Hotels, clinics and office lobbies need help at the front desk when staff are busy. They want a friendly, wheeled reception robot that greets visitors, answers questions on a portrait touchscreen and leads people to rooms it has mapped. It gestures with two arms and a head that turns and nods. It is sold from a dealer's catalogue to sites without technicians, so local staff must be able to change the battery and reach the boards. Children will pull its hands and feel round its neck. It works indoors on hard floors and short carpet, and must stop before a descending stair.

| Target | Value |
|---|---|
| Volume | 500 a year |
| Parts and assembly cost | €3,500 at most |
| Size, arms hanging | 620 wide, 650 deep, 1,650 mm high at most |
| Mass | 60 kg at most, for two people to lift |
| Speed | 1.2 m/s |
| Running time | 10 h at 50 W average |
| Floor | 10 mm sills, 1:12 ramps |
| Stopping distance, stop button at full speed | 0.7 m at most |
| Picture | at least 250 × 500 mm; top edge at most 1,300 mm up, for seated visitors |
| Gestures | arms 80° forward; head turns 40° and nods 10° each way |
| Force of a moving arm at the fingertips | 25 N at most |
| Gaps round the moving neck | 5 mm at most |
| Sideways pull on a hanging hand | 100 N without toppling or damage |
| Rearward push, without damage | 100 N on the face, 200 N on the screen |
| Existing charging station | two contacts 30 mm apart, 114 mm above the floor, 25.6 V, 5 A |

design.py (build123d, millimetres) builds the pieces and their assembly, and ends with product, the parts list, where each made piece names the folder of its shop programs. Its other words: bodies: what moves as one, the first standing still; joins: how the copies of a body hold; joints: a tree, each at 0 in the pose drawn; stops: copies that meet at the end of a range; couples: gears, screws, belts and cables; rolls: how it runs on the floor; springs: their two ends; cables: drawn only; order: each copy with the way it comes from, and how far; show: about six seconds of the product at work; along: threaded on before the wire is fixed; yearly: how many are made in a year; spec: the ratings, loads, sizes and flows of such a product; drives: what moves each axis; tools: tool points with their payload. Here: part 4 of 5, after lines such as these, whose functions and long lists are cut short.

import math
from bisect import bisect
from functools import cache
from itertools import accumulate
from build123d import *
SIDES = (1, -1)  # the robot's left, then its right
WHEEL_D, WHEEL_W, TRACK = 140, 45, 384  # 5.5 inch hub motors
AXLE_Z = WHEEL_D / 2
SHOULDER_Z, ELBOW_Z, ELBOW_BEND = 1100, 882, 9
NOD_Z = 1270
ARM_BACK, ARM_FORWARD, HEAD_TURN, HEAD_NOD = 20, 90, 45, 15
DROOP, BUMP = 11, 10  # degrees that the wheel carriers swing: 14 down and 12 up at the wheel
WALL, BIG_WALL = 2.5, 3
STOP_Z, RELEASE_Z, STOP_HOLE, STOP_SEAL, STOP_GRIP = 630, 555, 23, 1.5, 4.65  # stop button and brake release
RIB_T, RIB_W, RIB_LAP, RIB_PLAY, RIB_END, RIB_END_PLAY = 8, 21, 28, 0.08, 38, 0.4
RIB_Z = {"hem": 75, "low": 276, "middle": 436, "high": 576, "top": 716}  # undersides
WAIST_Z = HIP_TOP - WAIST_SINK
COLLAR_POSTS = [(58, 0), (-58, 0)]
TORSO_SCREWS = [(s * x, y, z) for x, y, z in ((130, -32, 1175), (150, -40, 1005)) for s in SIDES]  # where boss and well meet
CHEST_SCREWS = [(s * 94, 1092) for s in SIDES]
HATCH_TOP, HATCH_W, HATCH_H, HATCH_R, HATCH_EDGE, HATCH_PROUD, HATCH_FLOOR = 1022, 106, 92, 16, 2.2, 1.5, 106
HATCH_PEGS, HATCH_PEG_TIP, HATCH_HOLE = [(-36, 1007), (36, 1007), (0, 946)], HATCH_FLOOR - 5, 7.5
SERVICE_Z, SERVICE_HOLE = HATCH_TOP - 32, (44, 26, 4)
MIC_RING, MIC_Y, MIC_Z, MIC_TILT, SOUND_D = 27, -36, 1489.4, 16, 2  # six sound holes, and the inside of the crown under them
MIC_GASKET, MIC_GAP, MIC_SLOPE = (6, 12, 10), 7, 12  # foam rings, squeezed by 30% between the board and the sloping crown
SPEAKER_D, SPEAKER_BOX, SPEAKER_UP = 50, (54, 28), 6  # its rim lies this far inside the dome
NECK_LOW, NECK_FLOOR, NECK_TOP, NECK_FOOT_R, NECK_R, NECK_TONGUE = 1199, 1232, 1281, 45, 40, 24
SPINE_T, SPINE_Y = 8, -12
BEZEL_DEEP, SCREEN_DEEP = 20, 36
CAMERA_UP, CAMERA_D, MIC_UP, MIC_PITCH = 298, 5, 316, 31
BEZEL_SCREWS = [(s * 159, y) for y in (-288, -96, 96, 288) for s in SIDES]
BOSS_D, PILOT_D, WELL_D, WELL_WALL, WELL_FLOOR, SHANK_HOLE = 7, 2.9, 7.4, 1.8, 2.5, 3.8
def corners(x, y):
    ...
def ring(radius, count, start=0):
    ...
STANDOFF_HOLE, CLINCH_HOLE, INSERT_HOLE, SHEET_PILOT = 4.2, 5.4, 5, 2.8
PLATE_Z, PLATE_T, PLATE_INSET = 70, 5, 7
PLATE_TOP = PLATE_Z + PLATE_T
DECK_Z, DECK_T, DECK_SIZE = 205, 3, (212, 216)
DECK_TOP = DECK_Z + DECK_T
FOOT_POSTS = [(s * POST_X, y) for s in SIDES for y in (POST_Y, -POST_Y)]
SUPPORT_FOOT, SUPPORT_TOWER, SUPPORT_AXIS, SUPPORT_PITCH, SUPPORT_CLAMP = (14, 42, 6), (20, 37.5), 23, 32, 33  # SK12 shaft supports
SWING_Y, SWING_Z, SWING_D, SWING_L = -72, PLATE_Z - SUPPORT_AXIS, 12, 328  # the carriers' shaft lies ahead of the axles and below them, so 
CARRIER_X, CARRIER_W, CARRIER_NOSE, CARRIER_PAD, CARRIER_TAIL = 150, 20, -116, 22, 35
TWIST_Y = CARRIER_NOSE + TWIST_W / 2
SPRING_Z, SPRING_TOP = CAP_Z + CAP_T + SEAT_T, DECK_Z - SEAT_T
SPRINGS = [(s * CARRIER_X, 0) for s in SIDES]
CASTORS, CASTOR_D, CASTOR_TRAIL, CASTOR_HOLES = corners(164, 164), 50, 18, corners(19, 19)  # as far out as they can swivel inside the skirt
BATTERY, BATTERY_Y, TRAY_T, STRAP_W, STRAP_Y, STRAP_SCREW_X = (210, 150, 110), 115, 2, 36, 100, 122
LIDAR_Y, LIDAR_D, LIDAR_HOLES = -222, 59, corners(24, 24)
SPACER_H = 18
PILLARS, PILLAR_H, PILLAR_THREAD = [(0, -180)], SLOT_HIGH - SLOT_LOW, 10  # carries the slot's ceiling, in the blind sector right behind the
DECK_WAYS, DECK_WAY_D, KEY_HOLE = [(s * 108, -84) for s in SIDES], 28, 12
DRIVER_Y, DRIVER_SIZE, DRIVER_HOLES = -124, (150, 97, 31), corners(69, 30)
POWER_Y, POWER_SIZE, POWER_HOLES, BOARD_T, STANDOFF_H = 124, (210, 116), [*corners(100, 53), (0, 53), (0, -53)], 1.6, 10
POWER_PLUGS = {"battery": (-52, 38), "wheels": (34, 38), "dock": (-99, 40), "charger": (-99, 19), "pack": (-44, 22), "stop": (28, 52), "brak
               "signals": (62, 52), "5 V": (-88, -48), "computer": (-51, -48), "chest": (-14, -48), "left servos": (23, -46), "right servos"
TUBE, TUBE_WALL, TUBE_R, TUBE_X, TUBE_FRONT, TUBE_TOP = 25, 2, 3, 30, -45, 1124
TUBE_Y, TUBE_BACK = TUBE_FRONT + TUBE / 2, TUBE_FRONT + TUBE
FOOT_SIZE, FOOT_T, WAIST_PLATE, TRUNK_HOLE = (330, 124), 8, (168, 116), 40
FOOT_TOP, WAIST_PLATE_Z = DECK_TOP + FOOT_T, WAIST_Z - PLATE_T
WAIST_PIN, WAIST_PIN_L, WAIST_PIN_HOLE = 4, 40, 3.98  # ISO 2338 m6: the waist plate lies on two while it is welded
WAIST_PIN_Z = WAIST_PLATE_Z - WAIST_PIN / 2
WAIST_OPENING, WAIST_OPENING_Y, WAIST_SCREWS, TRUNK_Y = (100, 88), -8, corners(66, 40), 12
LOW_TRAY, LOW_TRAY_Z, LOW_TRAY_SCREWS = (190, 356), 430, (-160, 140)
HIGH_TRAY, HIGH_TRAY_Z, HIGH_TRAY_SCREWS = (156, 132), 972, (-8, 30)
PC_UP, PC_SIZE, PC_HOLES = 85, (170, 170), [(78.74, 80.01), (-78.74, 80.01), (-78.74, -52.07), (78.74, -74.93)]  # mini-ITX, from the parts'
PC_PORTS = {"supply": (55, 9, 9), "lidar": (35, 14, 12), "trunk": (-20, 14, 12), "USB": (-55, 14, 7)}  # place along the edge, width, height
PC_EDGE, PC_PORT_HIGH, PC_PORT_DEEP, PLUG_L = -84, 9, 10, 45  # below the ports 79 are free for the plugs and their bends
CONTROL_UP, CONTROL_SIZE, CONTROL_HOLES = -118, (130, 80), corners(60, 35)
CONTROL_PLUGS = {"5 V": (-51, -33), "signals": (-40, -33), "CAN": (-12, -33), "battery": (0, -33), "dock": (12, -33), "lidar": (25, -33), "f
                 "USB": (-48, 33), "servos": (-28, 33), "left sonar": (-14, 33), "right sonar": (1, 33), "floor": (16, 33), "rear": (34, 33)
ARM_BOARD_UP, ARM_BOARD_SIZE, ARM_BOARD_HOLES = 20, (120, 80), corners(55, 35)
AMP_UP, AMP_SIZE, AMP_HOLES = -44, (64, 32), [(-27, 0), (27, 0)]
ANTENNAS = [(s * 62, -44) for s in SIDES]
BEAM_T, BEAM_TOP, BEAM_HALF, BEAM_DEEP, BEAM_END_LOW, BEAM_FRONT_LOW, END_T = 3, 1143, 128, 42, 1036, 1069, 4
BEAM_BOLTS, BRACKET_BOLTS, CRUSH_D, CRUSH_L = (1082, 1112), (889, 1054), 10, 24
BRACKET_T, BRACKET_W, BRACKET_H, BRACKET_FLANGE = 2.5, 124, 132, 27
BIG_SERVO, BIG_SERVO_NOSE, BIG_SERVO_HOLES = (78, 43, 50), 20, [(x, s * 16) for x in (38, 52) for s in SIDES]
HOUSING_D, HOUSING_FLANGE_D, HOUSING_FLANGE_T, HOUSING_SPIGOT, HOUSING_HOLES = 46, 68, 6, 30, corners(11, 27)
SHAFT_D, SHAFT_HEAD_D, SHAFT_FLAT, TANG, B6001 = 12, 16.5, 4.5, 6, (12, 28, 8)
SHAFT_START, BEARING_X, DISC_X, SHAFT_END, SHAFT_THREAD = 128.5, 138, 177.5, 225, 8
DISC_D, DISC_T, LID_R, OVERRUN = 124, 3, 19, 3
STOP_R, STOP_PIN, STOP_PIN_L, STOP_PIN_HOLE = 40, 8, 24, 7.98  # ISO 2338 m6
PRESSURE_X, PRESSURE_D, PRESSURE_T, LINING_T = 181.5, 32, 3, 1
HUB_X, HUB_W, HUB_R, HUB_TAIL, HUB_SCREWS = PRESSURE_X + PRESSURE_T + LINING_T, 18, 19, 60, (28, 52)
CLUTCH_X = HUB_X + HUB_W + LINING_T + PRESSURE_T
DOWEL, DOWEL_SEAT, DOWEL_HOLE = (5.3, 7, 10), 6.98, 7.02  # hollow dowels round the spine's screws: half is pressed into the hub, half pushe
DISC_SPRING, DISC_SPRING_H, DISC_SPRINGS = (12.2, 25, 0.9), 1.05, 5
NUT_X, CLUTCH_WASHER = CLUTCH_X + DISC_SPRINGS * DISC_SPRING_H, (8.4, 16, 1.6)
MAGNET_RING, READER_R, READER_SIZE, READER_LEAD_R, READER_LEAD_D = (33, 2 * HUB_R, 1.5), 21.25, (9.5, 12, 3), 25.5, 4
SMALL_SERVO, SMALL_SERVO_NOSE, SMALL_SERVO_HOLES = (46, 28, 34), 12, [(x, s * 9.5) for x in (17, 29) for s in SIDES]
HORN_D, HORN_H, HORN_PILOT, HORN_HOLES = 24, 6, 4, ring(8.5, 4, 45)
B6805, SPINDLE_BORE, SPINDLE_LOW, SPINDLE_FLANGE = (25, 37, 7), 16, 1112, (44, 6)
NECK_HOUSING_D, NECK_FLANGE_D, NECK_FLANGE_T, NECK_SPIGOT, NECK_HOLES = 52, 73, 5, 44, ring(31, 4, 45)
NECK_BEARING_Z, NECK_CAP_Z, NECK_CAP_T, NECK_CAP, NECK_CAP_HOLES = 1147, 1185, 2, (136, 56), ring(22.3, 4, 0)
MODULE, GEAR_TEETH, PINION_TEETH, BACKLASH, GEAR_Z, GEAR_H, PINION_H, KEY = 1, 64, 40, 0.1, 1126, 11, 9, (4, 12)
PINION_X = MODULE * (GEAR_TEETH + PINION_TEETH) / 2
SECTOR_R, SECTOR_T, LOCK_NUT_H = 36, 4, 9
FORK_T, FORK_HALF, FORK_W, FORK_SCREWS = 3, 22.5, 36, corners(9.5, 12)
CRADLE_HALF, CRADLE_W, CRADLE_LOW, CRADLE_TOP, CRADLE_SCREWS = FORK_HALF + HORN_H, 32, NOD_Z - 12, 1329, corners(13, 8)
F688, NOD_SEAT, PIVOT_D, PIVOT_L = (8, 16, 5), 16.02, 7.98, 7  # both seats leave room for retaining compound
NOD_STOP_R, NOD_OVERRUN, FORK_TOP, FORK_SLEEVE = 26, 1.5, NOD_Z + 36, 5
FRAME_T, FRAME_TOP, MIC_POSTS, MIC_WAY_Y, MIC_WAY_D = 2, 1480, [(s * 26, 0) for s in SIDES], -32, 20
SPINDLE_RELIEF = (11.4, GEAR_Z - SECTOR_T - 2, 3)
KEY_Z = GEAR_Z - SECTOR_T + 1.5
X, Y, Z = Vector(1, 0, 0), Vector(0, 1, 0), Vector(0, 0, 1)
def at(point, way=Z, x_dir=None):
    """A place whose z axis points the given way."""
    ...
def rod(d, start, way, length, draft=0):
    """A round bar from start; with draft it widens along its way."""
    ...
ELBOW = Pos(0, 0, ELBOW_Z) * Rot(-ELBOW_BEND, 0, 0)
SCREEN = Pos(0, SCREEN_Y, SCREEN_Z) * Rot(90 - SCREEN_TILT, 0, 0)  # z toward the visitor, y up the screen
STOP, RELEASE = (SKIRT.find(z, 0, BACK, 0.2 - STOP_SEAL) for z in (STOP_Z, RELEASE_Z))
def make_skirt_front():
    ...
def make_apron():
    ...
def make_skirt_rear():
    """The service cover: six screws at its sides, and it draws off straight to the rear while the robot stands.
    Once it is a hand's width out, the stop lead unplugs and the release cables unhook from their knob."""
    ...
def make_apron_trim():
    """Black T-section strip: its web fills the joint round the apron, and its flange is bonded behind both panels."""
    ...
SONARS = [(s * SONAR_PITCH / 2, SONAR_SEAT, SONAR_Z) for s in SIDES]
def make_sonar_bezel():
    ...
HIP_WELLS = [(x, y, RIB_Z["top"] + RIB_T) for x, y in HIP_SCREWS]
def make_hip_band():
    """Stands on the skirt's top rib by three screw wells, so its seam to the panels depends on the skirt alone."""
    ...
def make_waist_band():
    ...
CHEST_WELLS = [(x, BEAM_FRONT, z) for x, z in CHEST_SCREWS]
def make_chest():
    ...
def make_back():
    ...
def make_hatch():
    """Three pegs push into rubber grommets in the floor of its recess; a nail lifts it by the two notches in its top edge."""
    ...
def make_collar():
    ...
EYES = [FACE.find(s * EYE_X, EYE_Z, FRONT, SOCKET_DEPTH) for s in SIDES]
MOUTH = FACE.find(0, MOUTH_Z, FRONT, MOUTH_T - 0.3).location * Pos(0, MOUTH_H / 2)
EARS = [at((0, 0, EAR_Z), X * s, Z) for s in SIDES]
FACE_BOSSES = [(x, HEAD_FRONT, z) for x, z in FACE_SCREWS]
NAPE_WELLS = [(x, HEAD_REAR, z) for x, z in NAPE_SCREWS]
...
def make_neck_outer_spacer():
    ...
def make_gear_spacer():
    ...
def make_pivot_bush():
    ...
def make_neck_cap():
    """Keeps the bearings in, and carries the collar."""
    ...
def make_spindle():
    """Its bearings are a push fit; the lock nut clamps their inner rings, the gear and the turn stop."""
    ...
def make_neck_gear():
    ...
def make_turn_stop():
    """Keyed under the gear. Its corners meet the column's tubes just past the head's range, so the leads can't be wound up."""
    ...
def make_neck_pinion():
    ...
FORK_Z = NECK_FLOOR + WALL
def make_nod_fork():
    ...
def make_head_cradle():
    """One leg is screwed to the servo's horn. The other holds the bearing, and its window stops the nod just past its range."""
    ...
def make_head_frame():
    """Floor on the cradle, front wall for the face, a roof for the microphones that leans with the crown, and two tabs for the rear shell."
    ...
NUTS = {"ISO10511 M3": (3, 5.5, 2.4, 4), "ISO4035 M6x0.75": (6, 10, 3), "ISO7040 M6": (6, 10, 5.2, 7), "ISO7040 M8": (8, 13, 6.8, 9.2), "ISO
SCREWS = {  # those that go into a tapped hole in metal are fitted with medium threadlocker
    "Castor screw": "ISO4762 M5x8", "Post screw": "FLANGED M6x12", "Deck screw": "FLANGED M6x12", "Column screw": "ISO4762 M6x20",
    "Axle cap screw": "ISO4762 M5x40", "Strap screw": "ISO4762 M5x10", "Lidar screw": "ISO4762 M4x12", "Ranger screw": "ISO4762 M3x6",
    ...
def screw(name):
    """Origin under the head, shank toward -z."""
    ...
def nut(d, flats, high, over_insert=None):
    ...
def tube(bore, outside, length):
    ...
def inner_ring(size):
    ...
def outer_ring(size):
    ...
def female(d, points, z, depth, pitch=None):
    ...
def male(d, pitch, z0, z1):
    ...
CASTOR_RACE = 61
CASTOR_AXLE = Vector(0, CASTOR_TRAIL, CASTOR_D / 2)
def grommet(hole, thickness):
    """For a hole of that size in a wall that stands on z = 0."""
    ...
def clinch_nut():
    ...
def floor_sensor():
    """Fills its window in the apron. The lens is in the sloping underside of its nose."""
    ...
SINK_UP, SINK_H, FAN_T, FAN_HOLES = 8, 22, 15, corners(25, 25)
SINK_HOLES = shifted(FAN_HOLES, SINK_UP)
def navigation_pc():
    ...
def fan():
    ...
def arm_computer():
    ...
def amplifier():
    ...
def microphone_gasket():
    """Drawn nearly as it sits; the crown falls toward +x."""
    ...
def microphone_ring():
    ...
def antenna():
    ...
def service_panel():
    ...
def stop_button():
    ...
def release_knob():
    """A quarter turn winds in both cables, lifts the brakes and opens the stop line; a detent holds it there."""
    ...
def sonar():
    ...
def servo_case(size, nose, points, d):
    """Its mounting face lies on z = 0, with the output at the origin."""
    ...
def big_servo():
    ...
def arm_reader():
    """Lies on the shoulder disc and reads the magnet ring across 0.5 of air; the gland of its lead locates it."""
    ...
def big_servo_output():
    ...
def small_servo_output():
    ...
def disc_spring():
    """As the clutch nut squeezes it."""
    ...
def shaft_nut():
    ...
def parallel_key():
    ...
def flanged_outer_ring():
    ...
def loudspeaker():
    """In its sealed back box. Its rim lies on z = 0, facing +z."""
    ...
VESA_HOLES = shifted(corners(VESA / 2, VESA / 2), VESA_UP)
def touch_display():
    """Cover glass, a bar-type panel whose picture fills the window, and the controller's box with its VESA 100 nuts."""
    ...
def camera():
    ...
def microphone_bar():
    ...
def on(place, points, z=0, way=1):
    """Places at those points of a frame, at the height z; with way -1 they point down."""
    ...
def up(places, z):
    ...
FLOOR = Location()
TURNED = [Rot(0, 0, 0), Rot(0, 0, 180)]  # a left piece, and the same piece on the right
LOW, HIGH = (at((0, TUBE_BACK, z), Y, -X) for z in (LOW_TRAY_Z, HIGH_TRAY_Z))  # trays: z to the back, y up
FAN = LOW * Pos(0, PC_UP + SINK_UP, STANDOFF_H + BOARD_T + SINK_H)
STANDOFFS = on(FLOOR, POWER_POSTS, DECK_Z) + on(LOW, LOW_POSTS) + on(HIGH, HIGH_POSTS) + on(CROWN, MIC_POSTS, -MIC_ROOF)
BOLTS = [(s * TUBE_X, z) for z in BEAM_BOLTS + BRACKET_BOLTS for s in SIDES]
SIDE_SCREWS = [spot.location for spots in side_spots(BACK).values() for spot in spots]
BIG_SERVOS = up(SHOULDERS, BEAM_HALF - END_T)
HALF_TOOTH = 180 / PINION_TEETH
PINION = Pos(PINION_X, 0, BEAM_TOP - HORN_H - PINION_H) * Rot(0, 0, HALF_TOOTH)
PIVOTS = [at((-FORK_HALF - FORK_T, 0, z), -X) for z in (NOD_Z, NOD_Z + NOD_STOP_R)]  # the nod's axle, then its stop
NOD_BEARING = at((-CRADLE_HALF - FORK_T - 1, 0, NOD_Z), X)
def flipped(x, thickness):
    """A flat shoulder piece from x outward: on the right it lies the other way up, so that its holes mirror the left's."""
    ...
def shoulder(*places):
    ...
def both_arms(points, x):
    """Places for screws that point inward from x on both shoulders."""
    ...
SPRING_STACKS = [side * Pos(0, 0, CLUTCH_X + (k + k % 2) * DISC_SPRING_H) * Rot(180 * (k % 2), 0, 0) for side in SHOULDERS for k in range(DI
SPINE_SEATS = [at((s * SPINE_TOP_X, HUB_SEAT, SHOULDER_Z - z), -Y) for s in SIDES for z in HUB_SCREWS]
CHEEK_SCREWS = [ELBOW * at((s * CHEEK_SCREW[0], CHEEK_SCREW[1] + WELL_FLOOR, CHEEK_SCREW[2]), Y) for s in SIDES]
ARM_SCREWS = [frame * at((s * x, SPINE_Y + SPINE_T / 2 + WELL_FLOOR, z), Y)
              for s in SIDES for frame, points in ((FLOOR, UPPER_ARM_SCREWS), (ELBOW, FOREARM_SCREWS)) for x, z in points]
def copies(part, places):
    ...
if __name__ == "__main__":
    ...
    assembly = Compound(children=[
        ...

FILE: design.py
        *copies(screw("Driver screw"), on(FLOOR, DRIVER_SCREWS, DECK_TOP + 3)),  # Driver screw
        Pos(0, POWER_Y, DECK_Z + STANDOFF_H) * make_power_board(),  # Power board-1
        Pos(0, 0, DECK_TOP) * make_column_foot(),  # Column foot-1
        *copies(make_column_tube(), on(FLOOR, TUBES)),  # Column tube
        *copies(rod(WAIST_PIN, (0, 0, 0), Z, WAIST_PIN_L), [at((x, y - WAIST_PIN_L / 2, WAIST_PIN_Z), Y) for x, y in TUBES]),  # Waist pin
        Pos(0, 0, WAIST_PLATE_Z) * make_waist_plate(),  # Waist plate-1
        Pos(0, TRUNK_Y, WAIST_PLATE_Z) * grommet(TRUNK_HOLE, PLATE_T),  # Waist grommet-1
        *copies(screw("Column screw"), on(FLOOR, FOOT_POSTS, FOOT_TOP)),  # Column screw
        LOW * make_low_tray(),  # Low tray-1
        HIGH * make_high_tray(),  # High tray-1
        *copies(screw("Tray screw"), on(LOW, LOW_SCREWS, TRAY_T) + on(HIGH, HIGH_SCREWS, TRAY_T)),  # Tray screw
        *copies(tube(3, STANDOFF_HOLE, STANDOFF_H), STANDOFFS),  # Standoff
        *copies(screw("Board screw"), up(STANDOFFS, STANDOFF_H + BOARD_T)),  # Board screw
        LOW * Pos(0, PC_UP, STANDOFF_H) * navigation_pc(),  # Navigation computer-1
        FAN * fan(),  # Fan-1
        *copies(screw("Fan screw"), on(FAN, FAN_HOLES, FAN_T)),  # Fan screw
        LOW * Pos(0, CONTROL_UP, STANDOFF_H) * make_control_board(),  # Control board-1
        HIGH * Pos(0, ARM_BOARD_UP, STANDOFF_H) * arm_computer(),  # Screen computer-1
        HIGH * Pos(0, AMP_UP, STANDOFF_H) * amplifier(),  # Amplifier-1
        *copies(antenna(), on(HIGH, ANTENNAS, TRAY_T)),  # Antenna
        *copies(nut(*NUTS["ISO4035 M6x0.75"]), on(HIGH, ANTENNAS, 0, -1)),  # Antenna nut
        FLOOR * make_skirt_front(),  # Skirt front-1
        FLOOR * make_apron(),  # Apron-1
        FLOOR * make_apron_trim(),  # Apron trim-1
        TURNED[1] * make_skirt_rear(),  # Skirt rear-1
        Pos(0, 0, RIB_Z["hem"]) * make_hem_rib(),  # Hem rib-1
        Pos(0, 0, RIB_Z["low"]) * make_low_rib(),  # Low rib-1
        Pos(0, 0, RIB_Z["middle"]) * make_middle_rib(),  # Middle rib-1
        Pos(0, 0, RIB_Z["high"]) * make_high_rib(),  # High rib-1
        Pos(0, 0, RIB_Z["top"]) * make_top_rib(),  # Top rib-1
        *copies(screw("Side screw"), SIDE_SCREWS),  # Side screw
        *copies(turned([(INSERT_HOLE / 2, -RIB_T), (INSERT_HOLE / 2, 0)], [(2, -RIB_T), (2, 0)]), on(FLOOR, HEM_SCREWS, PLATE_TOP, -1)),  # Hem insert
        *copies(screw("Hem screw"), on(FLOOR, HEM_SCREWS, PLATE_Z, -1)),  # Hem screw
        FLOOR * make_sonar_bezel(),  # Sonar bezel-1
        *copies(sonar(), [at(p, -Y) for p in SONARS]),  # Sonar
        FLOOR * floor_sensor(),  # Floor sensor-1
        STOP.location * stop_button(),  # Stop button-1
        STOP.location * Pos(0, 0, -STOP_SEAL) * tube(22.1, 30, STOP_SEAL),  # Stop button seal-1
        STOP.location * Pos(0, 0, -STOP_GRIP - 6) * nut(22, 26, 6),  # Stop button nut-1
        RELEASE.location * release_knob(),  # Release knob-1
        RELEASE.location * Pos(0, 0, -STOP_SEAL) * tube(22.1, 30, STOP_SEAL),  # Release knob seal-1
        RELEASE.location * Pos(0, 0, -STOP_GRIP - 6) * nut(22, 26, 6),  # Release knob nut-1
        FLOOR * make_hip_band(),  # Hip band-1
        *copies(screw("Hip screw"), [Pos(x, y, z + WELL_FLOOR) for x, y, z in HIP_WELLS]),  # Hip screw
        FLOOR * make_waist_band(),  # Waist band-1
        *copies(screw("Waist screw"), on(FLOOR, WAIST_SCREWS, WAIST_Z + WALL)),  # Waist screw
        FLOOR * make_shoulder_beam(),  # Shoulder beam-1
        *copies(make_beam_end(), flipped(BEAM_HALF - END_T, END_T)),  # Beam end
        *copies(clinch_nut(), [at((x, TUBE_FRONT, z), Y) for x, z in CHEST_SCREWS]),  # Chest nut
        FLOOR * make_screen_bracket(),  # Screen bracket-1
        *copies(screw("Beam bolt"), [at((x, TUBE_FRONT - (BEAM_T if z in BEAM_BOLTS else BRACKET_T), z), -Y) for x, z in BOLTS]),  # Beam bolt
        *copies(tube(6.4, CRUSH_D, CRUSH_L), [at((x, TUBE_FRONT + TUBE_WALL, z), Y) for x, z in BOLTS]),  # Crush sleeve
        *copies(nut(*NUTS["ISO7040 M6"]), [at((x, TUBE_FRONT + TUBE_WALL + CRUSH_L, z), Y) for x, z in BOLTS]),  # Beam nut
        *copies(big_servo(), BIG_SERVOS),  # Shoulder servo
        *copies(big_servo_output(), BIG_SERVOS),  # Shoulder servo output
        *copies(screw("Big servo screw"), both_arms(BIG_SERVO_HOLES, BEAM_HALF)),  # Big servo screw
        *copies(make_shoulder_housing(), SHOULDERS),  # Shoulder housing
        *copies(screw("Housing screw"), both_arms(HOUSING_HOLES, BEAM_HALF + HOUSING_FLANGE_T)),  # Housing screw
        *copies(make_shoulder_shaft(), SHOULDERS),  # Shoulder shaft
        *copies(inner_ring(B6001), shoulder(BEARING_X, DISC_X - B6001[2])),  # Shoulder bearing inner
        *copies(outer_ring(B6001), shoulder(BEARING_X, DISC_X - B6001[2])),  # Shoulder bearing outer
        *copies(make_shoulder_inner_spacer(), shoulder(BEARING_X + B6001[2])),  # Shoulder inner spacer
        *copies(make_shoulder_outer_spacer(), shoulder(BEARING_X + B6001[2])),  # Shoulder outer spacer
        *copies(make_shoulder_disc(), flipped(DISC_X, DISC_T)),  # Shoulder disc
        *copies(screw("Disc screw"), both_arms(LID_HOLES, DISC_X + DISC_T)),  # Disc screw
        *copies(make_clutch_spacer(), shoulder(DISC_X)),  # Clutch spacer
        *copies(make_clutch_plate(), shoulder(PRESSURE_X, CLUTCH_X - PRESSURE_T)),  # Clutch plate
        *copies(tube(SHAFT_D + 0.4, PRESSURE_D, LINING_T), shoulder(HUB_X - LINING_T, HUB_X + HUB_W)),  # Clutch lining
        *copies(make_arm_hub(), flipped(HUB_X, HUB_W)),  # Arm hub
        *copies(rod(STOP_PIN, (0, 0, 0), Z, STOP_PIN_L), [p * Pos(STOP_R, 0) for p in shoulder(DISC_X + 0.5)]),  # Stop pin
        *copies(tube(*MAGNET_RING), shoulder(HUB_X - MAGNET_RING[2])),  # Arm encoder ring
        *copies(arm_reader(), shoulder(DISC_X + DISC_T)),  # Arm encoder head
        *copies(disc_spring(), SPRING_STACKS),  # Disc spring
        *copies(tube(*CLUTCH_WASHER), shoulder(NUT_X)),  # Clutch washer
        *copies(nut(*NUTS["ISO7040 M8"]), shoulder(NUT_X + CLUTCH_WASHER[2])),  # Clutch nut
        *copies(tube(*DOWEL), up(SPINE_SEATS, -DOWEL[2] / 2)),  # Spine dowel
        FLOOR * make_left_spine(),  # Left spine-1
        FLOOR * make_right_spine(),  # Right spine-1
        *copies(screw("Spine screw"), up(SPINE_SEATS, SPINE_T)),  # Spine screw
        FLOOR * make_left_upper_arm_front(),  # Left upper arm front-1
        FLOOR * make_left_upper_arm_back(),  # Left upper arm back-1
        ELBOW * make_left_forearm_front(),  # Left forearm front-1
        ELBOW * make_left_forearm_back(),  # Left forearm back-1
        ELBOW * make_left_hand_front(),  # Left hand front-1
        ELBOW * make_left_hand_back(),  # Left hand back-1
        FLOOR * make_right_upper_arm_front(),  # Right upper arm front-1
        FLOOR * make_right_upper_arm_back(),  # Right upper arm back-1
        ELBOW * make_right_forearm_front(),  # Right forearm front-1
        ELBOW * make_right_forearm_back(),  # Right forearm back-1
        ELBOW * make_right_hand_front(),  # Right hand front-1
        ELBOW * make_right_hand_back(),  # Right hand back-1
        *copies(screw("Arm screw"), ARM_SCREWS),  # Arm screw
        *copies(screw("Cheek screw"), CHEEK_SCREWS),  # Cheek screw
        FLOOR * make_neck_housing(),  # Neck housing-1
        *copies(screw("Neck housing screw"), on(FLOOR, NECK_HOLES, BEAM_TOP + NECK_FLANGE_T)),  # Neck housing screw
        *copies(inner_ring(B6805), [Pos(0, 0, z) for z in (NECK_BEARING_Z, NECK_CAP_Z - B6805[2])]),  # Neck bearing inner
        *copies(outer_ring(B6805), [Pos(0, 0, z) for z in (NECK_BEARING_Z, NECK_CAP_Z - B6805[2])]),  # Neck bearing outer
        Pos(0, 0, NECK_BEARING_Z + B6805[2]) * make_neck_inner_spacer(),  # Neck inner spacer-1
        Pos(0, 0, NECK_BEARING_Z + B6805[2]) * make_neck_outer_spacer(),  # Neck outer spacer-1
        Pos(0, 0, NECK_CAP_Z) * make_neck_cap(),  # Neck cap-1
        *copies(screw("Neck cap screw"), on(FLOOR, NECK_CAP_HOLES, NECK_CAP_Z + NECK_CAP_T)),  # Neck cap screw
        FLOOR * make_collar(),  # Collar-1
        *copies(screw("Collar screw"), on(FLOOR, COLLAR_POSTS, NECK_CAP_Z, -1)),  # Collar screw
        FLOOR * make_spindle(),  # Spindle-1
        Pos(0, 0, GEAR_Z + GEAR_H) * make_gear_spacer(),  # Gear spacer-1
        at((B6805[0] / 2 - 2.5, 0, KEY_Z + KEY[1] / 2), X, Z) * parallel_key(),  # Gear key-1
        Pos(0, 0, GEAR_Z) * make_neck_gear(),  # Neck gear-1
        Pos(0, 0, GEAR_Z - SECTOR_T) * make_turn_stop(),  # Turn stop-1
        Pos(0, 0, GEAR_Z - SECTOR_T - LOCK_NUT_H) * shaft_nut(),  # Spindle nut-1
        *copies(servo_case(SMALL_SERVO, SMALL_SERVO_NOSE, SMALL_SERVO_HOLES, 3), (TURN_SERVO, NOD_SERVO)),  # Neck servo
        *copies(small_servo_output(), (TURN_SERVO * Rot(0, 0, -HALF_TOOTH), NOD_SERVO)),  # Neck servo output
        *copies(screw("Small servo screw"), on(TURN_SERVO, SMALL_SERVO_HOLES, BEAM_T) + on(NOD_SERVO, SMALL_SERVO_HOLES, FORK_T)),  # Small servo screw
        PINION * make_neck_pinion(),  # Neck pinion-1
        *copies(screw("Pinion screw"), on(PINION, HORN_HOLES, 0, -1)),  # Pinion screw
        FLOOR * make_neck_cover(),  # Neck cover-1
        *copies(tube(3.2, FORK_SLEEVE, WALL), on(FLOOR, FORK_SCREWS, NECK_FLOOR)),  # Fork sleeve
        FLOOR * make_nod_fork(),  # Nod fork-1
        *copies(screw("Fork screw"), on(FLOOR, FORK_SCREWS, FORK_Z + FORK_T)),  # Fork screw
        *copies(clinch_nut(), [p * Pos(0, 0, -FORK_T) * Rot(180, 0, 0) for p in PIVOTS]),  # Pivot nut
        *copies(make_pivot_bush(), PIVOTS),  # Pivot bush
        *copies(screw("Pivot screw"), up(PIVOTS, PIVOT_L)),  # Pivot screw
        NOD_BEARING * inner_ring(F688),  # Nod bearing inner-1
        NOD_BEARING * flanged_outer_ring(),  # Nod bearing outer-1
        FLOOR * make_head_cradle(),  # Head cradle-1
        *copies(screw("Horn screw"), on(NOD_SERVO, HORN_HOLES, HORN_H + FORK_T)),  # Horn screw
        FLOOR * make_head_frame(),  # Head frame-1
        Pos(0, MIC_WAY_Y, CRADLE_TOP) * grommet(MIC_WAY_D, FRAME_T),  # Head grommet-1
        *copies(screw("Head frame screw"), on(FLOOR, CRADLE_SCREWS, CRADLE_TOP + FRAME_T)),  # Head frame screw
        CROWN * Pos(0, 0, -MIC_GAP - BOARD_T) * microphone_ring(),  # Microphone ring-1
        *copies(microphone_gasket(), [CROWN * Rot(0, 0, a) * Pos(MIC_RING, 0, -MIC_GAP) for a in MIC_ANGLES]),  # Microphone gasket
        FLOOR * make_face(),  # Face-1
        *copies(screw("Face screw"), [at((x, y + FRAME_T, z), Y) for x, y, z in FACE_BOSSES]),  # Face screw
        *copies(make_eye(), [plane.location for plane in EYES]),  # Eye
        MOUTH * make_mouth(),  # Mouth-1
        *copies(make_ear_ring(), EARS),  # Ear ring
        *copies(make_ear_dome(), up(EARS, EAR_SEAT)),  # Ear dome
        *copies(loudspeaker(), up(EARS, EAR_SEAT + SPEAKER_UP)),  # Loudspeaker
        FLOOR * make_head_rear(),  # Head rear-1
        *copies(screw("Nape screw"), [at((x, y + WELL_FLOOR, z), Y) for x, y, z in NAPE_WELLS]),  # Nape screw
        FLOOR * make_chest(),  # Chest-1
        *copies(screw("Chest screw"), [at((x, y - WELL_FLOOR, z), -Y) for x, y, z in CHEST_WELLS]),  # Chest screw
        FLOOR * make_back(),  # Back-1
        *copies(screw("Back screw"), [at((x, y + WELL_FLOOR, z), Y) for x, y, z in TORSO_SCREWS]),  # Back screw
        *copies(grommet(HATCH_HOLE, WALL), [at((x, HATCH_FLOOR, z), -Y) for x, z in HATCH_PEGS]),  # Hatch grommet
        at((0, HATCH_FLOOR, SERVICE_Z), Y, -X) * service_panel(),  # Service panel-1
        FLOOR * make_hatch(),  # Hatch-1
        SCREEN * make_bezel(),  # Bezel-1
        SCREEN * touch_display(),  # Touch display-1
        SCREEN * Pos(0, CAMERA_UP, -WALL) * camera(),  # Camera-1
        SCREEN * Pos(0, MIC_UP, -WALL) * microphone_bar(),  # Microphone bar-1
        SCREEN * make_screen_back(),  # Screen back-1
        *copies(screw("Bezel screw"), on(SCREEN, BEZEL_SCREWS, -BEZEL_DEEP - WELL_FLOOR, -1)),  # Bezel screw
        *copies(screw("VESA screw"), on(SCREEN, VESA_HOLES, -SCREEN_DEEP - BRACKET_T, -1)),  # VESA screw
    ])


# ======== Product

def every(piece, last, first=1):
    return [f"{piece}-{k}" for k in range(first, last + 1)]


def ones(*pieces):
    return [f"{piece}-1" for piece in pieces]


def share(piece, count, k):
    """The k-th lot of count copies: 0 is the left side's, 1 the right's."""
    return every(piece, count * (k + 1), count * k + 1)


def put(names, way=None, travel=40):
    step = {"put": [names] if isinstance(names, str) else names}
    return {**step, "from": list(way), "travel": travel} if way else step


def group(name, steps, way, travel):
    return [{"group": name, "steps": steps}, put(f"@{name}", way, travel)]


def made(material, finish, *names):
    return {name: {"folder": name.lower().replace(" ", "_"), "material": material, "finish": finish} for name in names}


def unit(name, finish, grams, material=None, **more):
    return {"bought": name, "finish": finish, "grams": grams, **({"material": material} if material else {}), **more}


HANDED = ("Left", "Right")
WHITE, DARK, BLACK = "#f4f4f4 paint", "#2b2b2e paint", "black plastic"
ARM_SHELLS = [f"{hand} {limb} {half}" for hand in HANDED for limb in ("upper arm", "forearm", "hand") for half in ("front", "back")]
HUB_MOTOR = "5.5 inch brushless hub motor 24 V 150 W with Hall sensors, 1024-line encoder and spring-applied brake 3 N m, 4 W, with cable release"
ARM_ENCODER = "off-axis absolute magnetic encoder 12 V 0.2 W, serial bus, ring 33x38"
RIBS = [f"{name.capitalize()} rib" for name in RIB_Z]
CASTOR = "swivel plate castor 50 mm, polyurethane tread, 40 kg"
BIG = "serial-bus servo 12 V 40 W, steel gears 320:1, 12 N m stall, absolute magnetic encoder"
SMALL = "serial-bus servo 12 V 15 W, steel gears 200:1, 5 N m stall, absolute magnetic encoder"
NOD = "flanged ball bearing F688 8x16x5"

pieces = {
    **made("ABS", WHITE, "Skirt front", "Apron", "Skirt rear", "Sonar bezel", "Chest", "Back", "Hatch", "Face", "Head rear", "Ear dome", "Neck cover",
           "Bezel", "Screen back", *ARM_SHELLS),
    **made("ABS", DARK, "Hip band", "Waist band", "Collar", "Ear ring"),
    **made("ABS", "#c9c9cb plastic", "Slot liner", *RIBS),
    **made("PC", "#1565b8 plastic", "Eye"),
    **made("acrylic", "#f27d9b plastic", "Mouth"),

    **made("mild steel S235", "zinc steel", "Base plate", "Deck", "Battery tray", "Battery strap", "Screen bracket", "Neck cap", "Turn stop"),
    **made("structural steel S355", "zinc steel", "Axle cap", "Shoulder beam", "Beam end", "Nod fork", "Head cradle"),
    **made("structural steel S355", DARK, "Shoulder disc"),
    **made("mild steel S235", DARK, "Column foot", "Column tube", "Waist plate", "Dock panel"),
    **made("free-cutting steel 11SMnPb30", "steel", "Post", "Pivot bush"),
    **made("hardened shaft steel", "steel", "Swing shaft"),
    **made("steel C45", "blackened steel", "Clutch plate"),
    **made("alloy steel 42CrMo4", "blackened steel", "Shoulder shaft"),  # from quenched and tempered bar
    **made("aluminium 6061-T6", "aluminium", "Wheel carrier", "Spring seat", "Shoulder housing", "Arm hub", "Neck housing", "Spindle", "Neck gear", "Shoulder inner spacer",
           "Shoulder outer spacer", "Clutch spacer", "Neck inner spacer", "Neck outer spacer", "Gear spacer", "Left spine", "Right spine"),
    **made("aluminium 5052-H32", "aluminium", "Low tray", "High tray", "Head frame"),
    **made("acetal (POM)", BLACK, "Contact insulator"),
    **made("brass C360", "brass", "Neck pinion"),
    **made("brass C260", "nickel", "Dock contact"),
    **made("spring steel", "steel", "Spring", "Twist beam"),
    **made("FR4", "green", "Power board", "Control board"),
    **{name: {"bought": size} for name, size in SCREWS.items()},
    **{name: unit("flanged button head screw ISO 7380-2 M6x12", "blackened steel", 5, "bolt steel 23MnB4", threads=male(6, 1, 0, -12)) for name in ("Post screw", "Deck screw")},
    "Contact nut": {"bought": "ISO10511 M3"}, "Beam nut": {"bought": "ISO7040 M6"}, "Clutch nut": {"bought": "ISO7040 M8"},
    "Clutch washer": {"bought": "ISO7089 M8"}, "Waist pin": {"bought": f"ISO2338 {WAIST_PIN}x{WAIST_PIN_L}"},
    "Charge socket": {"bought": "JACK 5.5x2.1"}, "Charge socket nut": {"bought": "ISO4035 M8x1"}, "Antenna nut": {"bought": "ISO4035 M6x0.75"},
    "Pivot nut": {"bought": "CLINCH M4"}, "Chest nut": {"bought": "CLINCH M4"},
    "Standoff": {"bought": f"STANDOFF M3x{STANDOFF_H}"}, "Hem insert": {"bought": f"INSERT M4x{RIB_T}"}, "Stop pin": {"bought": f"ISO2338 {STOP_PIN}x{STOP_PIN_L}"},
    "Shoulder bearing inner": {"bought": "BEARING 6001"}, "Shoulder bearing outer": {"bought": "BEARING 6001"},
    "Neck bearing inner": {"bought": "BEARING 6805"}, "Neck bearing outer": {"bought": "BEARING 6805"},
    "Nod bearing inner": unit(NOD, "steel", 1), "Nod bearing outer": unit(NOD, "steel", 3),
    "Castor plate": unit(CASTOR, "zinc steel", 85), "Castor fork": unit(CASTOR, "zinc steel", 70), "Castor wheel": unit(CASTOR, "dark grey plastic", 45),
    "Hub motor axle": unit(HUB_MOTOR, "steel", 1180), "Hub motor wheel": unit(HUB_MOTOR, "black rubber", 1300),
    "Swing bush": unit("oil-filled sintered bronze flanged bush 12x16x10, flange 22x2", "bronze", 8, "sintered bronze"),
    "Shaft support": unit("shaft support SK12", "aluminium", 28, "aluminium 6061-T6",
                          threads=[{"male": False, "d": 4, "pitch": PITCH[4], "from": [0, -0.75, -SUPPORT_CLAMP], "to": [0, -SUPPORT_TOWER[0] / 2, -SUPPORT_CLAMP]}]),
    "Spine dowel": unit("hollow dowel 5.3x7x10, ground m6", "steel", 1.3, "steel C45"),
    "Spacer": unit("hexagon spacer M4x18, male and female", "brass", 6, "brass C360", threads=male(4, 0.7, 0, -PLATE_T) + female(4, [(0, 0)], SPACER_H, -9)),
    "Slot pillar": unit(f"hexagon spacer M4x{PILLAR_H}, female at both ends", "brass", 13, "brass C360",
                        threads=female(4, [(0, 0)], 0, PILLAR_THREAD) + female(4, [(0, 0)], PILLAR_H, -PILLAR_THREAD)),
    "Crush sleeve": unit("spacer sleeve 6.4x10x24", "zinc steel", 9, "mild steel S235"),
    "Fork sleeve": unit("spacer sleeve 3.2x5x2.5", "brass", 0.3, "brass C360"),
    **{f"{place} grommet": unit(f"rubber grommet for a {hole} mm hole", "black rubber", grams, "rubber EPDM")
       for place, hole, grams in (("Deck", DECK_WAY_D, 2), ("Waist", TRUNK_HOLE, 3), ("Head", MIC_WAY_D, 1), ("Hatch", HATCH_HOLE, 0.4))},
    "Battery": unit("LiFePO4 battery pack 22.4 V 30 Ah with protection board, 30 A fuse, thermistor, charge port and coulomb counter on CAN", "#27408b plastic", 6000),
    "Battery pad": unit("self-adhesive foam pad 30x30x5", "black rubber", 0.8, "foam"),
    "Lidar": unit("laser scanner 905 nm, 40 m, 5 V 3 W", BLACK, 190, threads=female(4, LIDAR_HOLES, 0, 9)),
    "Range sensor": unit("infrared time-of-flight range sensor, 8 x 8 zones over 45 degrees, RS-485, 5 V 0.3 W", BLACK, 15),
    "Floor sensor": unit("infrared time-of-flight floor sensor in a wedge case, 8 x 8 zones over 45 degrees, 60 Hz, RS-485, 5 V 0.3 W", BLACK, 12),
    "Drop sensor": unit("infrared drop sensor 5 V 0.1 W", BLACK, 5),
    "Service panel": unit("snap-in service panel with standby button, USB and Ethernet sockets", BLACK, 18),
    "Main switch": unit("snap-in rocker switch 30 A 24 V DC", BLACK, 12),
    "Dock receiver": unit("snap-in infrared docking receiver 5 V", BLACK, 4),
    "Wheel driver": unit("two-channel hub motor driver 24 V, 2 x 15 A, CAN, with 24 V enable input", "black paint", 430),
    "Navigation computer": unit("mini-ITX computer 12 V 15 W with heat sink", "green plastic", 520, threads=female(3, SINK_HOLES, BOARD_T + SINK_H, -8)),
    "Fan": unit("heat sink fan 60 mm 12 V 1 W", BLACK, 35),
    "Screen computer": unit("ARM computer board 12 V 6 W with Wi-Fi, 4G and heat sink", "green plastic", 130),
    "Amplifier": unit("stereo amplifier board 12 V, 2 x 5 W", "green plastic", 20),
    "Antenna": unit("stub antenna for Wi-Fi and 4G", BLACK, 8, threads=male(6, 0.75, 0, -6.5)),
    "Apron trim": unit("extruded T-section trim strip 22 mm, off the roll", "black rubber", 150, "TPE", flexible=True),
    "Sonar": unit("ultrasonic sensor 40 kHz 21 mm, 5 V", "#33333a plastic", 9),
    "Stop button": unit("latching emergency stop button 22 mm, normally closed, 24 V 3 A", "red plastic", 45, threads=male(22, 1.5, 0, -16)),
    "Release knob": unit("quarter-turn brake release knob 22 mm with detent, two Bowden cables and break contact 24 V 3 A", BLACK, 160, threads=male(22, 1.5, 0, -16)),
    **{f"{name} seal": unit("flat seal 22x30x1.5", "black rubber", 0.6, "rubber NBR") for name in ("Stop button", "Release knob")},
    **{f"{name} nut": unit("panel nut M22x1.5", BLACK, 3, threads=female(22, [(0, 0)], 0, 6, 1.5)) for name in ("Stop button", "Release knob")},
    "Shoulder servo": unit(BIG, "black paint", 380, threads=female(4, BIG_SERVO_HOLES, 0, -9)), "Shoulder servo output": unit(BIG, "steel", 11),
    "Neck servo": unit(SMALL, "black paint", 95, threads=female(3, SMALL_SERVO_HOLES, 0, -9)),
    "Neck servo output": unit(SMALL, "steel", 10, threads=female(3, HORN_HOLES, HORN_H, -5)),
    "Arm encoder ring": unit(ARM_ENCODER, "dark grey plastic", 2), "Arm encoder head": unit(ARM_ENCODER, BLACK, 2),
    "Clutch lining": unit("friction washer 12.4x32x1, coefficient 0.35", "brown plastic", 1, "phenolic laminate"),
    "Disc spring": unit("disc spring DIN 2093 B25, 25x12.2x0.9", "blackened steel", 2.6, "spring steel"),
    "Spindle nut": unit("shaft lock nut KMK 5 M25x1.5 with locking screw", "steel", 36, "steel C45", threads=female(25, [(0, 0)], 0, LOCK_NUT_H, 1.5)),
    "Gear key": unit("parallel key DIN 6885 A 4x4x12", "steel", 1.4, "steel C45"),
    "Microphone ring": unit("six-microphone array board 5 V 0.5 W", "green plastic", 14),
    "Microphone gasket": unit("self-adhesive closed-cell foam ring 6x12x10", "black rubber", 0.1, "foam"),
    "Microphone bar": unit("four-microphone array bar 5 V 0.3 W", BLACK, 6),
    "Loudspeaker": unit("loudspeaker 50 mm 4 ohm 5 W in a sealed back box", BLACK, 70),
    "Camera": unit("USB camera module 5 V 1 W", BLACK, 6),
    "Touch display": unit("bar-type capacitive touch display, picture 568 x 290, 12 V 20 W, VESA 100", "#1d3f73 plastic", 4100,
                          threads=female(4, VESA_HOLES, WALL - SCREEN_DEEP, 10)),
}
pieces["Spindle"]["threads"] = male(25, 1.5, SPINDLE_LOW, SPINDLE_RELIEF[1])

bodies = {"chassis": ["Base plate-1"]}
joints, drives, springs, stops = [], [], [], []
joins = [["Column tube-1", "Column foot-1", "weld"], ["Column tube-2", "Column foot-1", "weld"],  # MIG fillets
         ["Column tube-1", "Waist plate-1", "weld"], ["Column tube-2", "Waist plate-1", "weld"],
         ["Beam end-1", "Shoulder beam-1", "weld"], ["Beam end-2", "Shoulder beam-1", "weld"],
         ["Main switch-1", "Dock panel-1", "snap"], ["Dock receiver-1", "Dock panel-1", "snap"],
         ["Apron trim-1", "Skirt front-1", "glue"], ["Apron trim-1", "Apron-1", "glue"], ["Sonar bezel-1", "Apron-1", "glue"], ["Floor sensor-1", "Apron-1", "glue"],
         *([rib, "Skirt front-1", "glue"] for rib in ones(*RIBS[:-1])), *([rib, "Apron-1", "glue"] for rib in ones(*RIBS[1:])),
         *([insert, "Hem rib-1", "press"] for insert in every("Hem insert", len(HEM_SCREWS))),  # knurled, and melted in
         ["Service panel-1", "Back-1", "snap"], *([gasket, "Microphone ring-1", "glue"] for gasket in every("Microphone gasket", 6)),
         *(["Hatch-1", grip, "press"] for grip in every("Hatch grommet", 3)),
         ["Camera-1", "Bezel-1", "glue"], ["Microphone bar-1", "Bezel-1", "glue"], ["Mouth-1", "Face-1", "glue"],
         ["Nod bearing outer-1", "Head cradle-1", "glue"], ["Nod bearing inner-1", "Pivot bush-1", "glue"]]  # retaining compound
STANDOFF_HOSTS = ["Deck-1"] * len(POWER_POSTS) + ["Low tray-1"] * len(LOW_POSTS) + ["High tray-1"] * len(HIGH_POSTS) + ["Head frame-1"] * len(MIC_POSTS)


def board_lot(piece, host):
    """The standoffs or board screws on that piece."""
    return [f"{piece}-{k}" for k, name in enumerate(STANDOFF_HOSTS, 1) if name == f"{host}-1"]


joins += [[f"Standoff-{k}", host, "press"] for k, host in enumerate(STANDOFF_HOSTS, 1)]
for k, (hand, s) in enumerate(zip(HANDED, SIDES)):
    side, n = hand.lower(), k + 1
    bodies[f"{side} carrier"] = [f"Wheel carrier-{n}", f"Hub motor axle-{n}", f"Axle cap-{n}", f"Spring seat-{n}",
                                 *(c for p in ("Swing bush", "Axle cap screw", "Twist beam screw") for c in share(p, 2, k))]
    bodies[f"{side} wheel"] = [f"Hub motor wheel-{n}"]
    bodies[f"{side} arm"] = [*(f"{p}-{n}" for p in ("Shoulder servo output", "Shoulder shaft", "Shoulder inner spacer", "Clutch spacer", "Arm hub", "Stop pin", "Clutch nut")),
                             f"Clutch washer-{n}", f"Arm encoder ring-{n}", f"Cheek screw-{n}", *share("Disc spring", DISC_SPRINGS, k),
                             *(c for p in ("Shoulder bearing inner", "Clutch plate", "Clutch lining", "Spine dowel", "Spine screw") for c in share(p, 2, k)),
                             *share("Arm screw", 4, k), *ones(f"{hand} spine", *ARM_SHELLS[6 * k:6 * n])]
    joints += [{"name": f"{side} suspension", "type": "hinge", "on": "chassis", "moves": f"{side} carrier", "at": [s * CARRIER_X, SWING_Y, SWING_Z], "axis": [1, 0, 0], "range": [-DROOP, BUMP]},
               {"name": f"{side} wheel", "type": "hinge", "on": f"{side} carrier", "moves": f"{side} wheel", "at": [s * TRACK / 2, 0, AXLE_Z], "axis": [1, 0, 0]},
               {"name": f"{side} shoulder", "type": "hinge", "on": "chassis", "moves": f"{side} arm", "at": [s * DISC_X, 0, SHOULDER_Z], "axis": [-1, 0, 0], "range": [-ARM_BACK, ARM_FORWARD]}]
    drives += [{"joint": f"{side} wheel", "by": [f"Hub motor axle-{n}", f"Hub motor wheel-{n}"], "rated": 4.5, "peak": 12, "speed": 985, "brake": True},  # 1.2 m/s
               {"joint": f"{side} shoulder", "by": [f"Shoulder servo-{n}", f"Shoulder servo output-{n}"], "rated": 5, "peak": 7.5, "speed": 60}]  # the clutch sets the peak
    stops += [{"joint": f"{side} suspension", "at": end, "between": [f"Wheel carrier-{n}", "Base plate-1"]} for end in (-DROOP, BUMP)]
    springs += [{"copy": f"Spring-{n}", "from": [f"{side} carrier", [*SPRINGS[k], SPRING_Z]], "to": ["chassis", [*SPRINGS[k], SPRING_TOP]]}]
    joins += [*([bush, f"Wheel carrier-{n}", "press"] for bush in share("Swing bush", 2, k)), *([c, "Battery-1", "glue"] for c in share("Battery pad", 2, k)),
              ["Swing shaft-1", f"Shaft support-{n}", "clamp"], [f"Waist pin-{n}", f"Column tube-{n}", "press"], *([dowel, f"Arm hub-{n}", "press"] for dowel in share("Spine dowel", 2, k)),
              [f"Arm encoder ring-{n}", f"Arm hub-{n}", "glue"], [f"Arm encoder head-{n}", f"Shoulder disc-{n}", "glue"],
              [f"Pivot nut-{n}", "Nod fork-1", "press"], [f"Chest nut-{n}", "Shoulder beam-1", "press"],
              [f"Stop pin-{n}", f"Arm hub-{n}", "press"], [*ones(f"{hand} hand front", f"{hand} hand back"), "glue"], [f"Sonar-{n}", "Sonar bezel-1", "glue"],
              [f"Eye-{n}", "Face-1", "glue"], [f"Ear ring-{n}", "Face-1", "glue"], [f"Ear dome-{n}", f"Ear ring-{n}", "glue"], [f"Loudspeaker-{n}", f"Ear dome-{n}", "glue"]]
springs += [{"copy": "Twist beam-1", "from": ["left carrier", [CARRIER_X, TWIST_Y, SWING_Z]], "to": ["right carrier", [-CARRIER_X, TWIST_Y, SWING_Z]]}]
for n, (x, y) in enumerate(CASTORS, 1):
    bodies[f"castor fork {n}"], bodies[f"castor wheel {n}"] = [f"Castor fork-{n}"], [f"Castor wheel-{n}"]
    joints += [{"name": f"castor swivel {n}", "type": "hinge", "on": "chassis", "moves": f"castor fork {n}", "at": [x, y, CASTOR_RACE], "axis": [0, 0, 1]},
               {"name": f"castor wheel {n}", "type": "hinge", "on": f"castor fork {n}", "moves": f"castor wheel {n}", "at": list(CASTOR_AXLE + (x, y)), "axis": [1, 0, 0]}]
bodies["pinion"] = [*ones("Neck pinion", "Neck servo output"), *every("Pinion screw", 4)]
bodies["neck"] = [*ones("Spindle", "Neck inner spacer", "Gear spacer", "Gear key", "Neck gear", "Turn stop", "Spindle nut", "Neck cover", "Nod fork", "Nod bearing inner"),
                  *(c for p in ("Pivot nut", "Pivot bush", "Pivot screw", "Neck bearing inner") for c in every(p, 2)),
                  "Neck servo-2", *every("Fork sleeve", 4), *every("Fork screw", 4), *every("Small servo screw", 8, 5)]
bodies["head"] = [*ones("Head cradle", "Nod bearing outer", "Head frame", "Head grommet", "Microphone ring", "Face", "Mouth", "Head rear"), "Neck servo output-2",
                  *(c for p in ("Horn screw", "Head frame screw", "Face screw") for c in every(p, 4)), *every("Microphone gasket", 6),
                  *board_lot("Standoff", "Head frame"), *board_lot("Board screw", "Head frame"),
                  *(c for p in ("Eye", "Ear ring", "Ear dome", "Loudspeaker", "Nape screw") for c in every(p, 2))]
joints += [{"name": "head turn", "type": "hinge", "on": "chassis", "moves": "neck", "at": [0, 0, NECK_CAP_Z], "axis": [0, 0, 1], "range": [-HEAD_TURN, HEAD_TURN]},
           {"name": "turn pinion", "type": "hinge", "on": "chassis", "moves": "pinion", "at": [PINION_X, 0, BEAM_TOP], "axis": [0, 0, 1]},
           {"name": "head nod", "type": "hinge", "on": "neck", "moves": "head", "at": [0, 0, NOD_Z], "axis": [1, 0, 0], "range": [-HEAD_NOD, HEAD_NOD]}]
drives += [{"joint": "head turn", "by": ones("Neck servo", "Neck servo output"), "rated": 2.8, "peak": 7, "speed": 60},
           {"joint": "head nod", "by": ["Neck servo-2", "Neck servo output-2"], "rated": 2, "peak": 5, "speed": 30}]


def carrier_steps(k):
    n, out, (inner, outer) = k + 1, X * SIDES[k], share("Swing bush", 2, k)
    return [put(f"Shaft support-{n}", out, 50),
            *group(f"wheel unit {n}", [put(f"Wheel carrier-{n}"), put(inner, -out, 20), put(outer, out, 20), put([f"Hub motor axle-{n}", f"Hub motor wheel-{n}"], Z, 30),
                                       put(f"Axle cap-{n}", Z), put(share("Axle cap screw", 2, k), -Z, 50)], out, 50)]


def shoulder_steps(k):
    n, out = k + 1, X * SIDES[k]
    bearing = lambda j: [f"Shoulder bearing inner-{2 * k + j}", f"Shoulder bearing outer-{2 * k + j}"]
    return [*group(f"shoulder {n}", [put(f"Shoulder housing-{n}"), put(bearing(1), out, 50), put(f"Shoulder shaft-{n}", -out, 110), put(f"Shoulder inner spacer-{n}", out, 90),
                                     put(f"Shoulder outer spacer-{n}", out, 90), put(bearing(2), out, 60)], out, 30),
            put(share("Housing screw", 4, k), out, 20),
            {"put": [f"Shoulder servo-{n}", f"Shoulder servo output-{n}"], "path": [list(-out * 11), [0, 90, 0]]}, put(share("Big servo screw", 4, k), out, 20)]


def arm_steps(k):
    n, out, hand = k + 1, X * SIDES[k], HANDED[k]
    forward = (ELBOW * Pos(0, -1, 0)).position - ELBOW.position
    return [put(f"Shoulder disc-{n}", out, 60), put(share("Disc screw", 4, k), out, 20), put(f"Arm encoder head-{n}", out, 10), put(f"Clutch spacer-{n}", out, 60),
            put(f"Clutch plate-{2 * k + 1}", out, 60), put(f"Clutch lining-{2 * k + 1}", out, 60),
            *group(f"spine {n}", [put(f"Arm hub-{n}"), put(f"Stop pin-{n}", -out, 30), put(f"Arm encoder ring-{n}", -out, 15), put(share("Spine dowel", 2, k), -Y, 15),
                                  put(f"{hand} spine-1", -Y), put(share("Spine screw", 2, k), -Y)], out, 60),
            *(put(copy, out) for copy in (f"Clutch lining-{2 * n}", f"Clutch plate-{2 * n}", *share("Disc spring", DISC_SPRINGS, k), f"Clutch washer-{n}", f"Clutch nut-{n}")),
            put(f"{hand} upper arm front-1", -Y, 80), put(f"{hand} upper arm back-1", Y, 80), put(every("Arm screw", 4 * k + 2, 4 * k + 1), Y, 70),
            put(f"{hand} hand back-1", -forward, 60), put(f"{hand} hand front-1", forward, 60),
            put(f"{hand} forearm front-1", forward, 80), put(f"{hand} forearm back-1", -forward, 80),
            put([*every("Arm screw", 4 * n, 4 * k + 3), f"Cheek screw-{n}"], -forward, 70)]


def neck_bearing(n):
    return [f"Neck bearing inner-{n}", f"Neck bearing outer-{n}"]


VIEWER, SKYWARD = Plane(SCREEN).z_dir, Plane(CROWN).z_dir
order = [
    put("Base plate-1"),
    *(put([f"Castor plate-{n}", f"Castor fork-{n}", f"Castor wheel-{n}"], -Z) for n in range(1, 5)), put(every("Castor screw", 16), -Z, 80),
    put(every("Range sensor", 2), -Z), put(every("Ranger screw", 4), -Z, 20), put(every("Drop sensor", 8), -Z), put(every("Drop sensor screw", 16), -Z, 20),
    put("Lidar-1", Z), put(every("Lidar screw", 4), -Z, 20),
    put(every("Post", 6), Z, 20), put(every("Post screw", 6), -Z, 20),
    *group("swing axle", [put("Swing shaft-1"), *carrier_steps(0), *carrier_steps(1)], -Z, 100), put(every("Support screw", 4), -Z, 50),
    put(every("Support clamp screw", 2), Y, 30), put("Twist beam-1", -Z, 20), put(every("Twist beam screw", 4), -Z, 20),
    put(every("Spring seat", 2), Z, 20), put(every("Spring", 2), Z), put(every("Spring seat", 4, 3), Z, 20),
    put(every("Spacer", 4), Z, 20),
    *group("slot liner", [put("Slot liner-1"), put("Slot pillar-1", -Y, 110), put("Pillar screw-1", -Z, 20), put("Pillar screw-2", Z, 20)], Z, 60),
    put(every("Spacer screw", 4), Z, 60),
    # With the carriers hanging on their stops, the deck is pressed down on the springs by 17 while its screws are driven: 83 N, half of it its own weight.
    *group("deck", [put("Deck-1"), put(every("Deck grommet", 4), Z, 10), put(board_lot("Standoff", "Deck"), -Z, 20), put("Power board-1", Z),
                    put(board_lot("Board screw", "Deck"), Z, 20), put("Wheel driver-1", Z), put(every("Driver screw", 4), Z, 20)], Z, 40),
    put(every("Deck screw", 2), Z, 20),
    *group("column", [put("Column foot-1"), put(every("Column tube", 2), Z), put(every("Waist pin", 2), Y), put("Waist plate-1", Z, 340), put("Waist grommet-1", Z, 15)], Z, 60),
    put(every("Column screw", 4), Z, 30),
    *group("low tray", [put("Low tray-1"), put(board_lot("Standoff", "Low tray"), -Y, 20)], Y, 40), put(every("Tray screw", 4), Y, 20),
    put(ones("Navigation computer", "Control board"), Y), put(board_lot("Board screw", "Low tray"), Y, 20), put("Fan-1", Y), put(every("Fan screw", 4), Y),
    *group("skirt front", [put("Skirt front-1"), put("Apron trim-1", Y, 60), put("Apron-1", -Y, 60), put(ones(*RIBS), Y, 320), put(every("Hem insert", 6), -Z, 20),
                           put("Sonar bezel-1", -Y), put(every("Sonar", 2), -Y), put("Floor sensor-1", -Y)], -Y, 340),
    put(every("Hem screw", 6), -Z, 20),
    put("Hip band-1", Z, 420), put(every("Hip screw", 3), Z, 110), put("Waist band-1", Z, 340), put(every("Waist screw", 4), Z, 20),
    put("Screen bracket-1", -Y, 20) | {"path": [[0, -1, 0], [0, 0, 280]]}, put(every("Beam bolt", 8, 5), -Y, 40), put(every("Crush sleeve", 8, 5), Y), put(every("Beam nut", 8, 5), Y, 20),
    *group("beam", [put("Shoulder beam-1"), put("Beam end-1", X, 10), put("Beam end-2", -X, 10), put(every("Chest nut", 2), Y, 10),
                    put(ones("Neck servo", "Neck servo output"), Z), put(every("Small servo screw", 4), -Z, 20),
                    put("Neck housing-1", Z), put(every("Neck housing screw", 4), Z, 20), put(neck_bearing(1), Z, 50), put("Neck inner spacer-1", Z), put("Neck outer spacer-1", Z),
                    put(neck_bearing(2), Z), *group("collar", [put("Neck cap-1"), put("Collar-1", Z), put(every("Collar screw", 2), -Z, 20)], Z, 110),
                    put(every("Neck cap screw", 4), Z), put("Spindle-1", Z, 130), put("Gear spacer-1", -Z), put("Gear key-1", X, 10), put("Neck gear-1", -Z, 30),
                    put("Neck pinion-1", -Z, 20), put(every("Pinion screw", 4), -Z, 20), put("Turn stop-1", -Z, 20), put("Spindle nut-1", -Z, 20), *shoulder_steps(0), *shoulder_steps(1)], Z, 120),
    put(every("Beam bolt", 4), -Y, 40), put(every("Crush sleeve", 4), Y), put(every("Beam nut", 4), Y, 20),
    put("Neck cover-1", Z, 60), put(every("Fork sleeve", 4), Z, 10), *group("fork", [put("Nod fork-1"), put(every("Pivot nut", 2), X, 10)], Z, 60), put(every("Fork screw", 4), Z, 20),
    {"put": ["Neck servo-2", "Neck servo output-2"], "path": [[-8.3, 0, 0], [0, 0, 70]]}, put(every("Small servo screw", 8, 5), X, 30),
    {"put": ["Head cradle-1"], "path": [[2.4, 0, 0], [0, 0, 70]]}, put(every("Horn screw", 4), X, 30), put(ones("Nod bearing inner", "Nod bearing outer"), -X, 30),
    put(every("Pivot bush", 2), -X, 30), put(every("Pivot screw", 2), -X, 30),
    put("Chest-1", -Y, 160), put(every("Chest screw", 2), -Y, 90),
    *group("screen", [put("Bezel-1"), put(ones("Touch display", "Camera", "Microphone bar"), -VIEWER), put("Screen back-1", -VIEWER), put(every("Bezel screw", 8), -VIEWER, 30)], VIEWER, 60),
    put(every("VESA screw", 4), -VIEWER, 30),
    *group("high tray", [put("High tray-1"), put(board_lot("Standoff", "High tray"), -Y, 20), put(every("Antenna", 2), Y, 20), put(every("Antenna nut", 2), -Y, 10)], Y, 140),
    put(every("Tray screw", 8, 5), Y, 20),
    put(ones("Screen computer", "Amplifier"), Y), put(board_lot("Board screw", "High tray"), Y, 20),
    *arm_steps(0), *arm_steps(1),
    *group("head frame", [put("Head frame-1"), put("Head grommet-1", Z, 10), put(board_lot("Standoff", "Head frame"), -SKYWARD, 20)], Z, 40), put(every("Head frame screw", 4), Z, 20),
    put("Microphone ring-1", SKYWARD), put(board_lot("Board screw", "Head frame"), SKYWARD, 20), put(every("Microphone gasket", 6), SKYWARD, 15),
    *group("face", [put("Face-1"), *(put(f"Eye-{n}", plane.z_dir, 20) for n, plane in enumerate(EYES, 1)), put("Mouth-1", -Y, 20)], -Y, 140), put(every("Face screw", 4), Y, 20),
    *(step for n, s in enumerate(SIDES, 1) for step in group(f"ear {n}", [put(f"Ear dome-{n}"), put(f"Loudspeaker-{n}", X * -s), put(f"Ear ring-{n}", X * -s)], Y, 140)),
    put("Head rear-1", Y, 140), put(every("Nape screw", 2), Y, 60),
    # What follows comes off first for service: battery, fuses and all boards are reached from behind.
    *group("battery", [put("Battery tray-1"), put("Battery-1", Z), put(every("Battery pad", 4)[::2], Z, 20),
                       put("Battery pad-2", X, 10), put("Battery pad-4", -X, 10), put("Battery strap-1", Z, 140)], Y, 260),
    put(every("Strap screw", 2), Z, 140), put(every("Spacer", 6, 5), Z, 20),
    *group("dock panel", [put("Dock panel-1"), put(ones("Main switch", "Dock receiver", "Charge socket"), Y), put("Charge socket nut-1", -Y, 15),
                          *group("contacts", [put("Contact insulator-1"), put(every("Dock contact", 2), Y), put(every("Contact screw", 2), Y), put(every("Contact nut", 2), -Y)], Y, 30),
                          put(every("Insulator screw", 2), -Y, 15)], Y, 80),
    put(every("Spacer screw", 6, 5), Z, 60),
    *group("skirt rear", [put("Skirt rear-1"), *(step for name, way in (("Stop button", STOP.z_dir), ("Release knob", RELEASE.z_dir))
                                                 for step in (put(f"{name} seal-1", way), put(f"{name}-1", way, 60), put(f"{name} nut-1", -way, 50)))], Y, 320),
    *(put(f"Side screw-{n}", Plane(place).z_dir, 20) for n, place in enumerate(SIDE_SCREWS, 1)),
    *group("back", [put("Back-1"), put(every("Hatch grommet", 3), Y, 30), put("Service panel-1", Y, 50)], Y, 180), put(every("Back screw", 4), Y, 130), put("Hatch-1", Y),
]


def via(x, y, z, way=None, body="chassis"):
    return body, Vector(x, y, z), way


def cable(d, *stops, finish="black rubber"):
    """A cable through its stops; where a stop has no way of its own, it runs on from the last to the next."""
    through = []
    for k, (body, p, way) in enumerate(stops):
        way = way or (p - stops[k - 1][1]).normalized() + (stops[k + 1][1] - p).normalized()
        through.append([body, [round(v, 1) for v in p], [round(v, 2) for v in way.normalized()]])
    return {"d": d, "finish": finish, "through": through}


def power_plug(name, way, shift=2):
    x, y = POWER_PLUGS[name]
    return via(x + shift, POWER_Y + y, DECK_Z + STANDOFF_H + BOARD_T, Z * way)


def control_plug(name, way):
    x, y = CONTROL_PLUGS[name]
    return via(-x - 2.5, TUBE_BACK + STANDOFF_H + BOARD_T, LOW_TRAY_Z + CONTROL_UP + y, Y * way)


def socket(tray_z, x, up, high, way):
    """On a connector block of a board that stands on a tray."""
    return via(x, TUBE_BACK + STANDOFF_H + BOARD_T + high, tray_z + up, Y * way)


def pc_port(name, way):
    """In a port of the computer's lower edge, and at the end of its plug."""
    x, y, z = -PC_PORTS[name][0], TUBE_BACK + STANDOFF_H + BOARD_T + PC_PORT_HIGH, LOW_TRAY_Z + PC_UP + PC_EDGE
    return [via(x, y, z + up, Z * -way) for up in (PC_PORT_DEEP, -PLUG_L)][::way]


def on_knob(x, y, z, way):
    return via(*RELEASE.from_local_coords((x, y, z)), RELEASE.from_local_coords(way) - RELEASE.origin)


def chest_port(x, up, way):
    return socket(HIGH_TRAY_Z, x, ARM_BOARD_UP + up, 12 if up > 25 else 9, way)


def on_screen(x, y, z, way=None):
    return via(*Plane(SCREEN).from_local_coords((x, y, z)), way and Plane(SCREEN).from_local_coords(way) - SCREEN.position)


def waist_way(k):
    x, y = ring(11, 5, 18)[k]
    return via(x, TRUNK_Y + y, WAIST_Z - 50, Z), via(x, TRUNK_Y + y, WAIST_Z + 20, Z)


def spindle_way(k):
    x, y = corners(2.6, 2.6)[k]
    return via(x, y, SPINDLE_LOW - 12, Z), via(x, y, NECK_FLOOR - 4, Z, "neck")


def deck_way(k, x, y, way=Z):
    return [via(DECK_WAYS[k][0] + x, DECK_WAYS[k][1] + y, DECK_Z, way)]


RED, GREY = "red rubber", "grey rubber"
OUT, IN = 1, -1
SERVO_BACK = BEAM_HALF - END_T - BIG_SERVO[2]
DRIVER_BACK = DRIVER_Y + DRIVER_SIZE[1] / 2
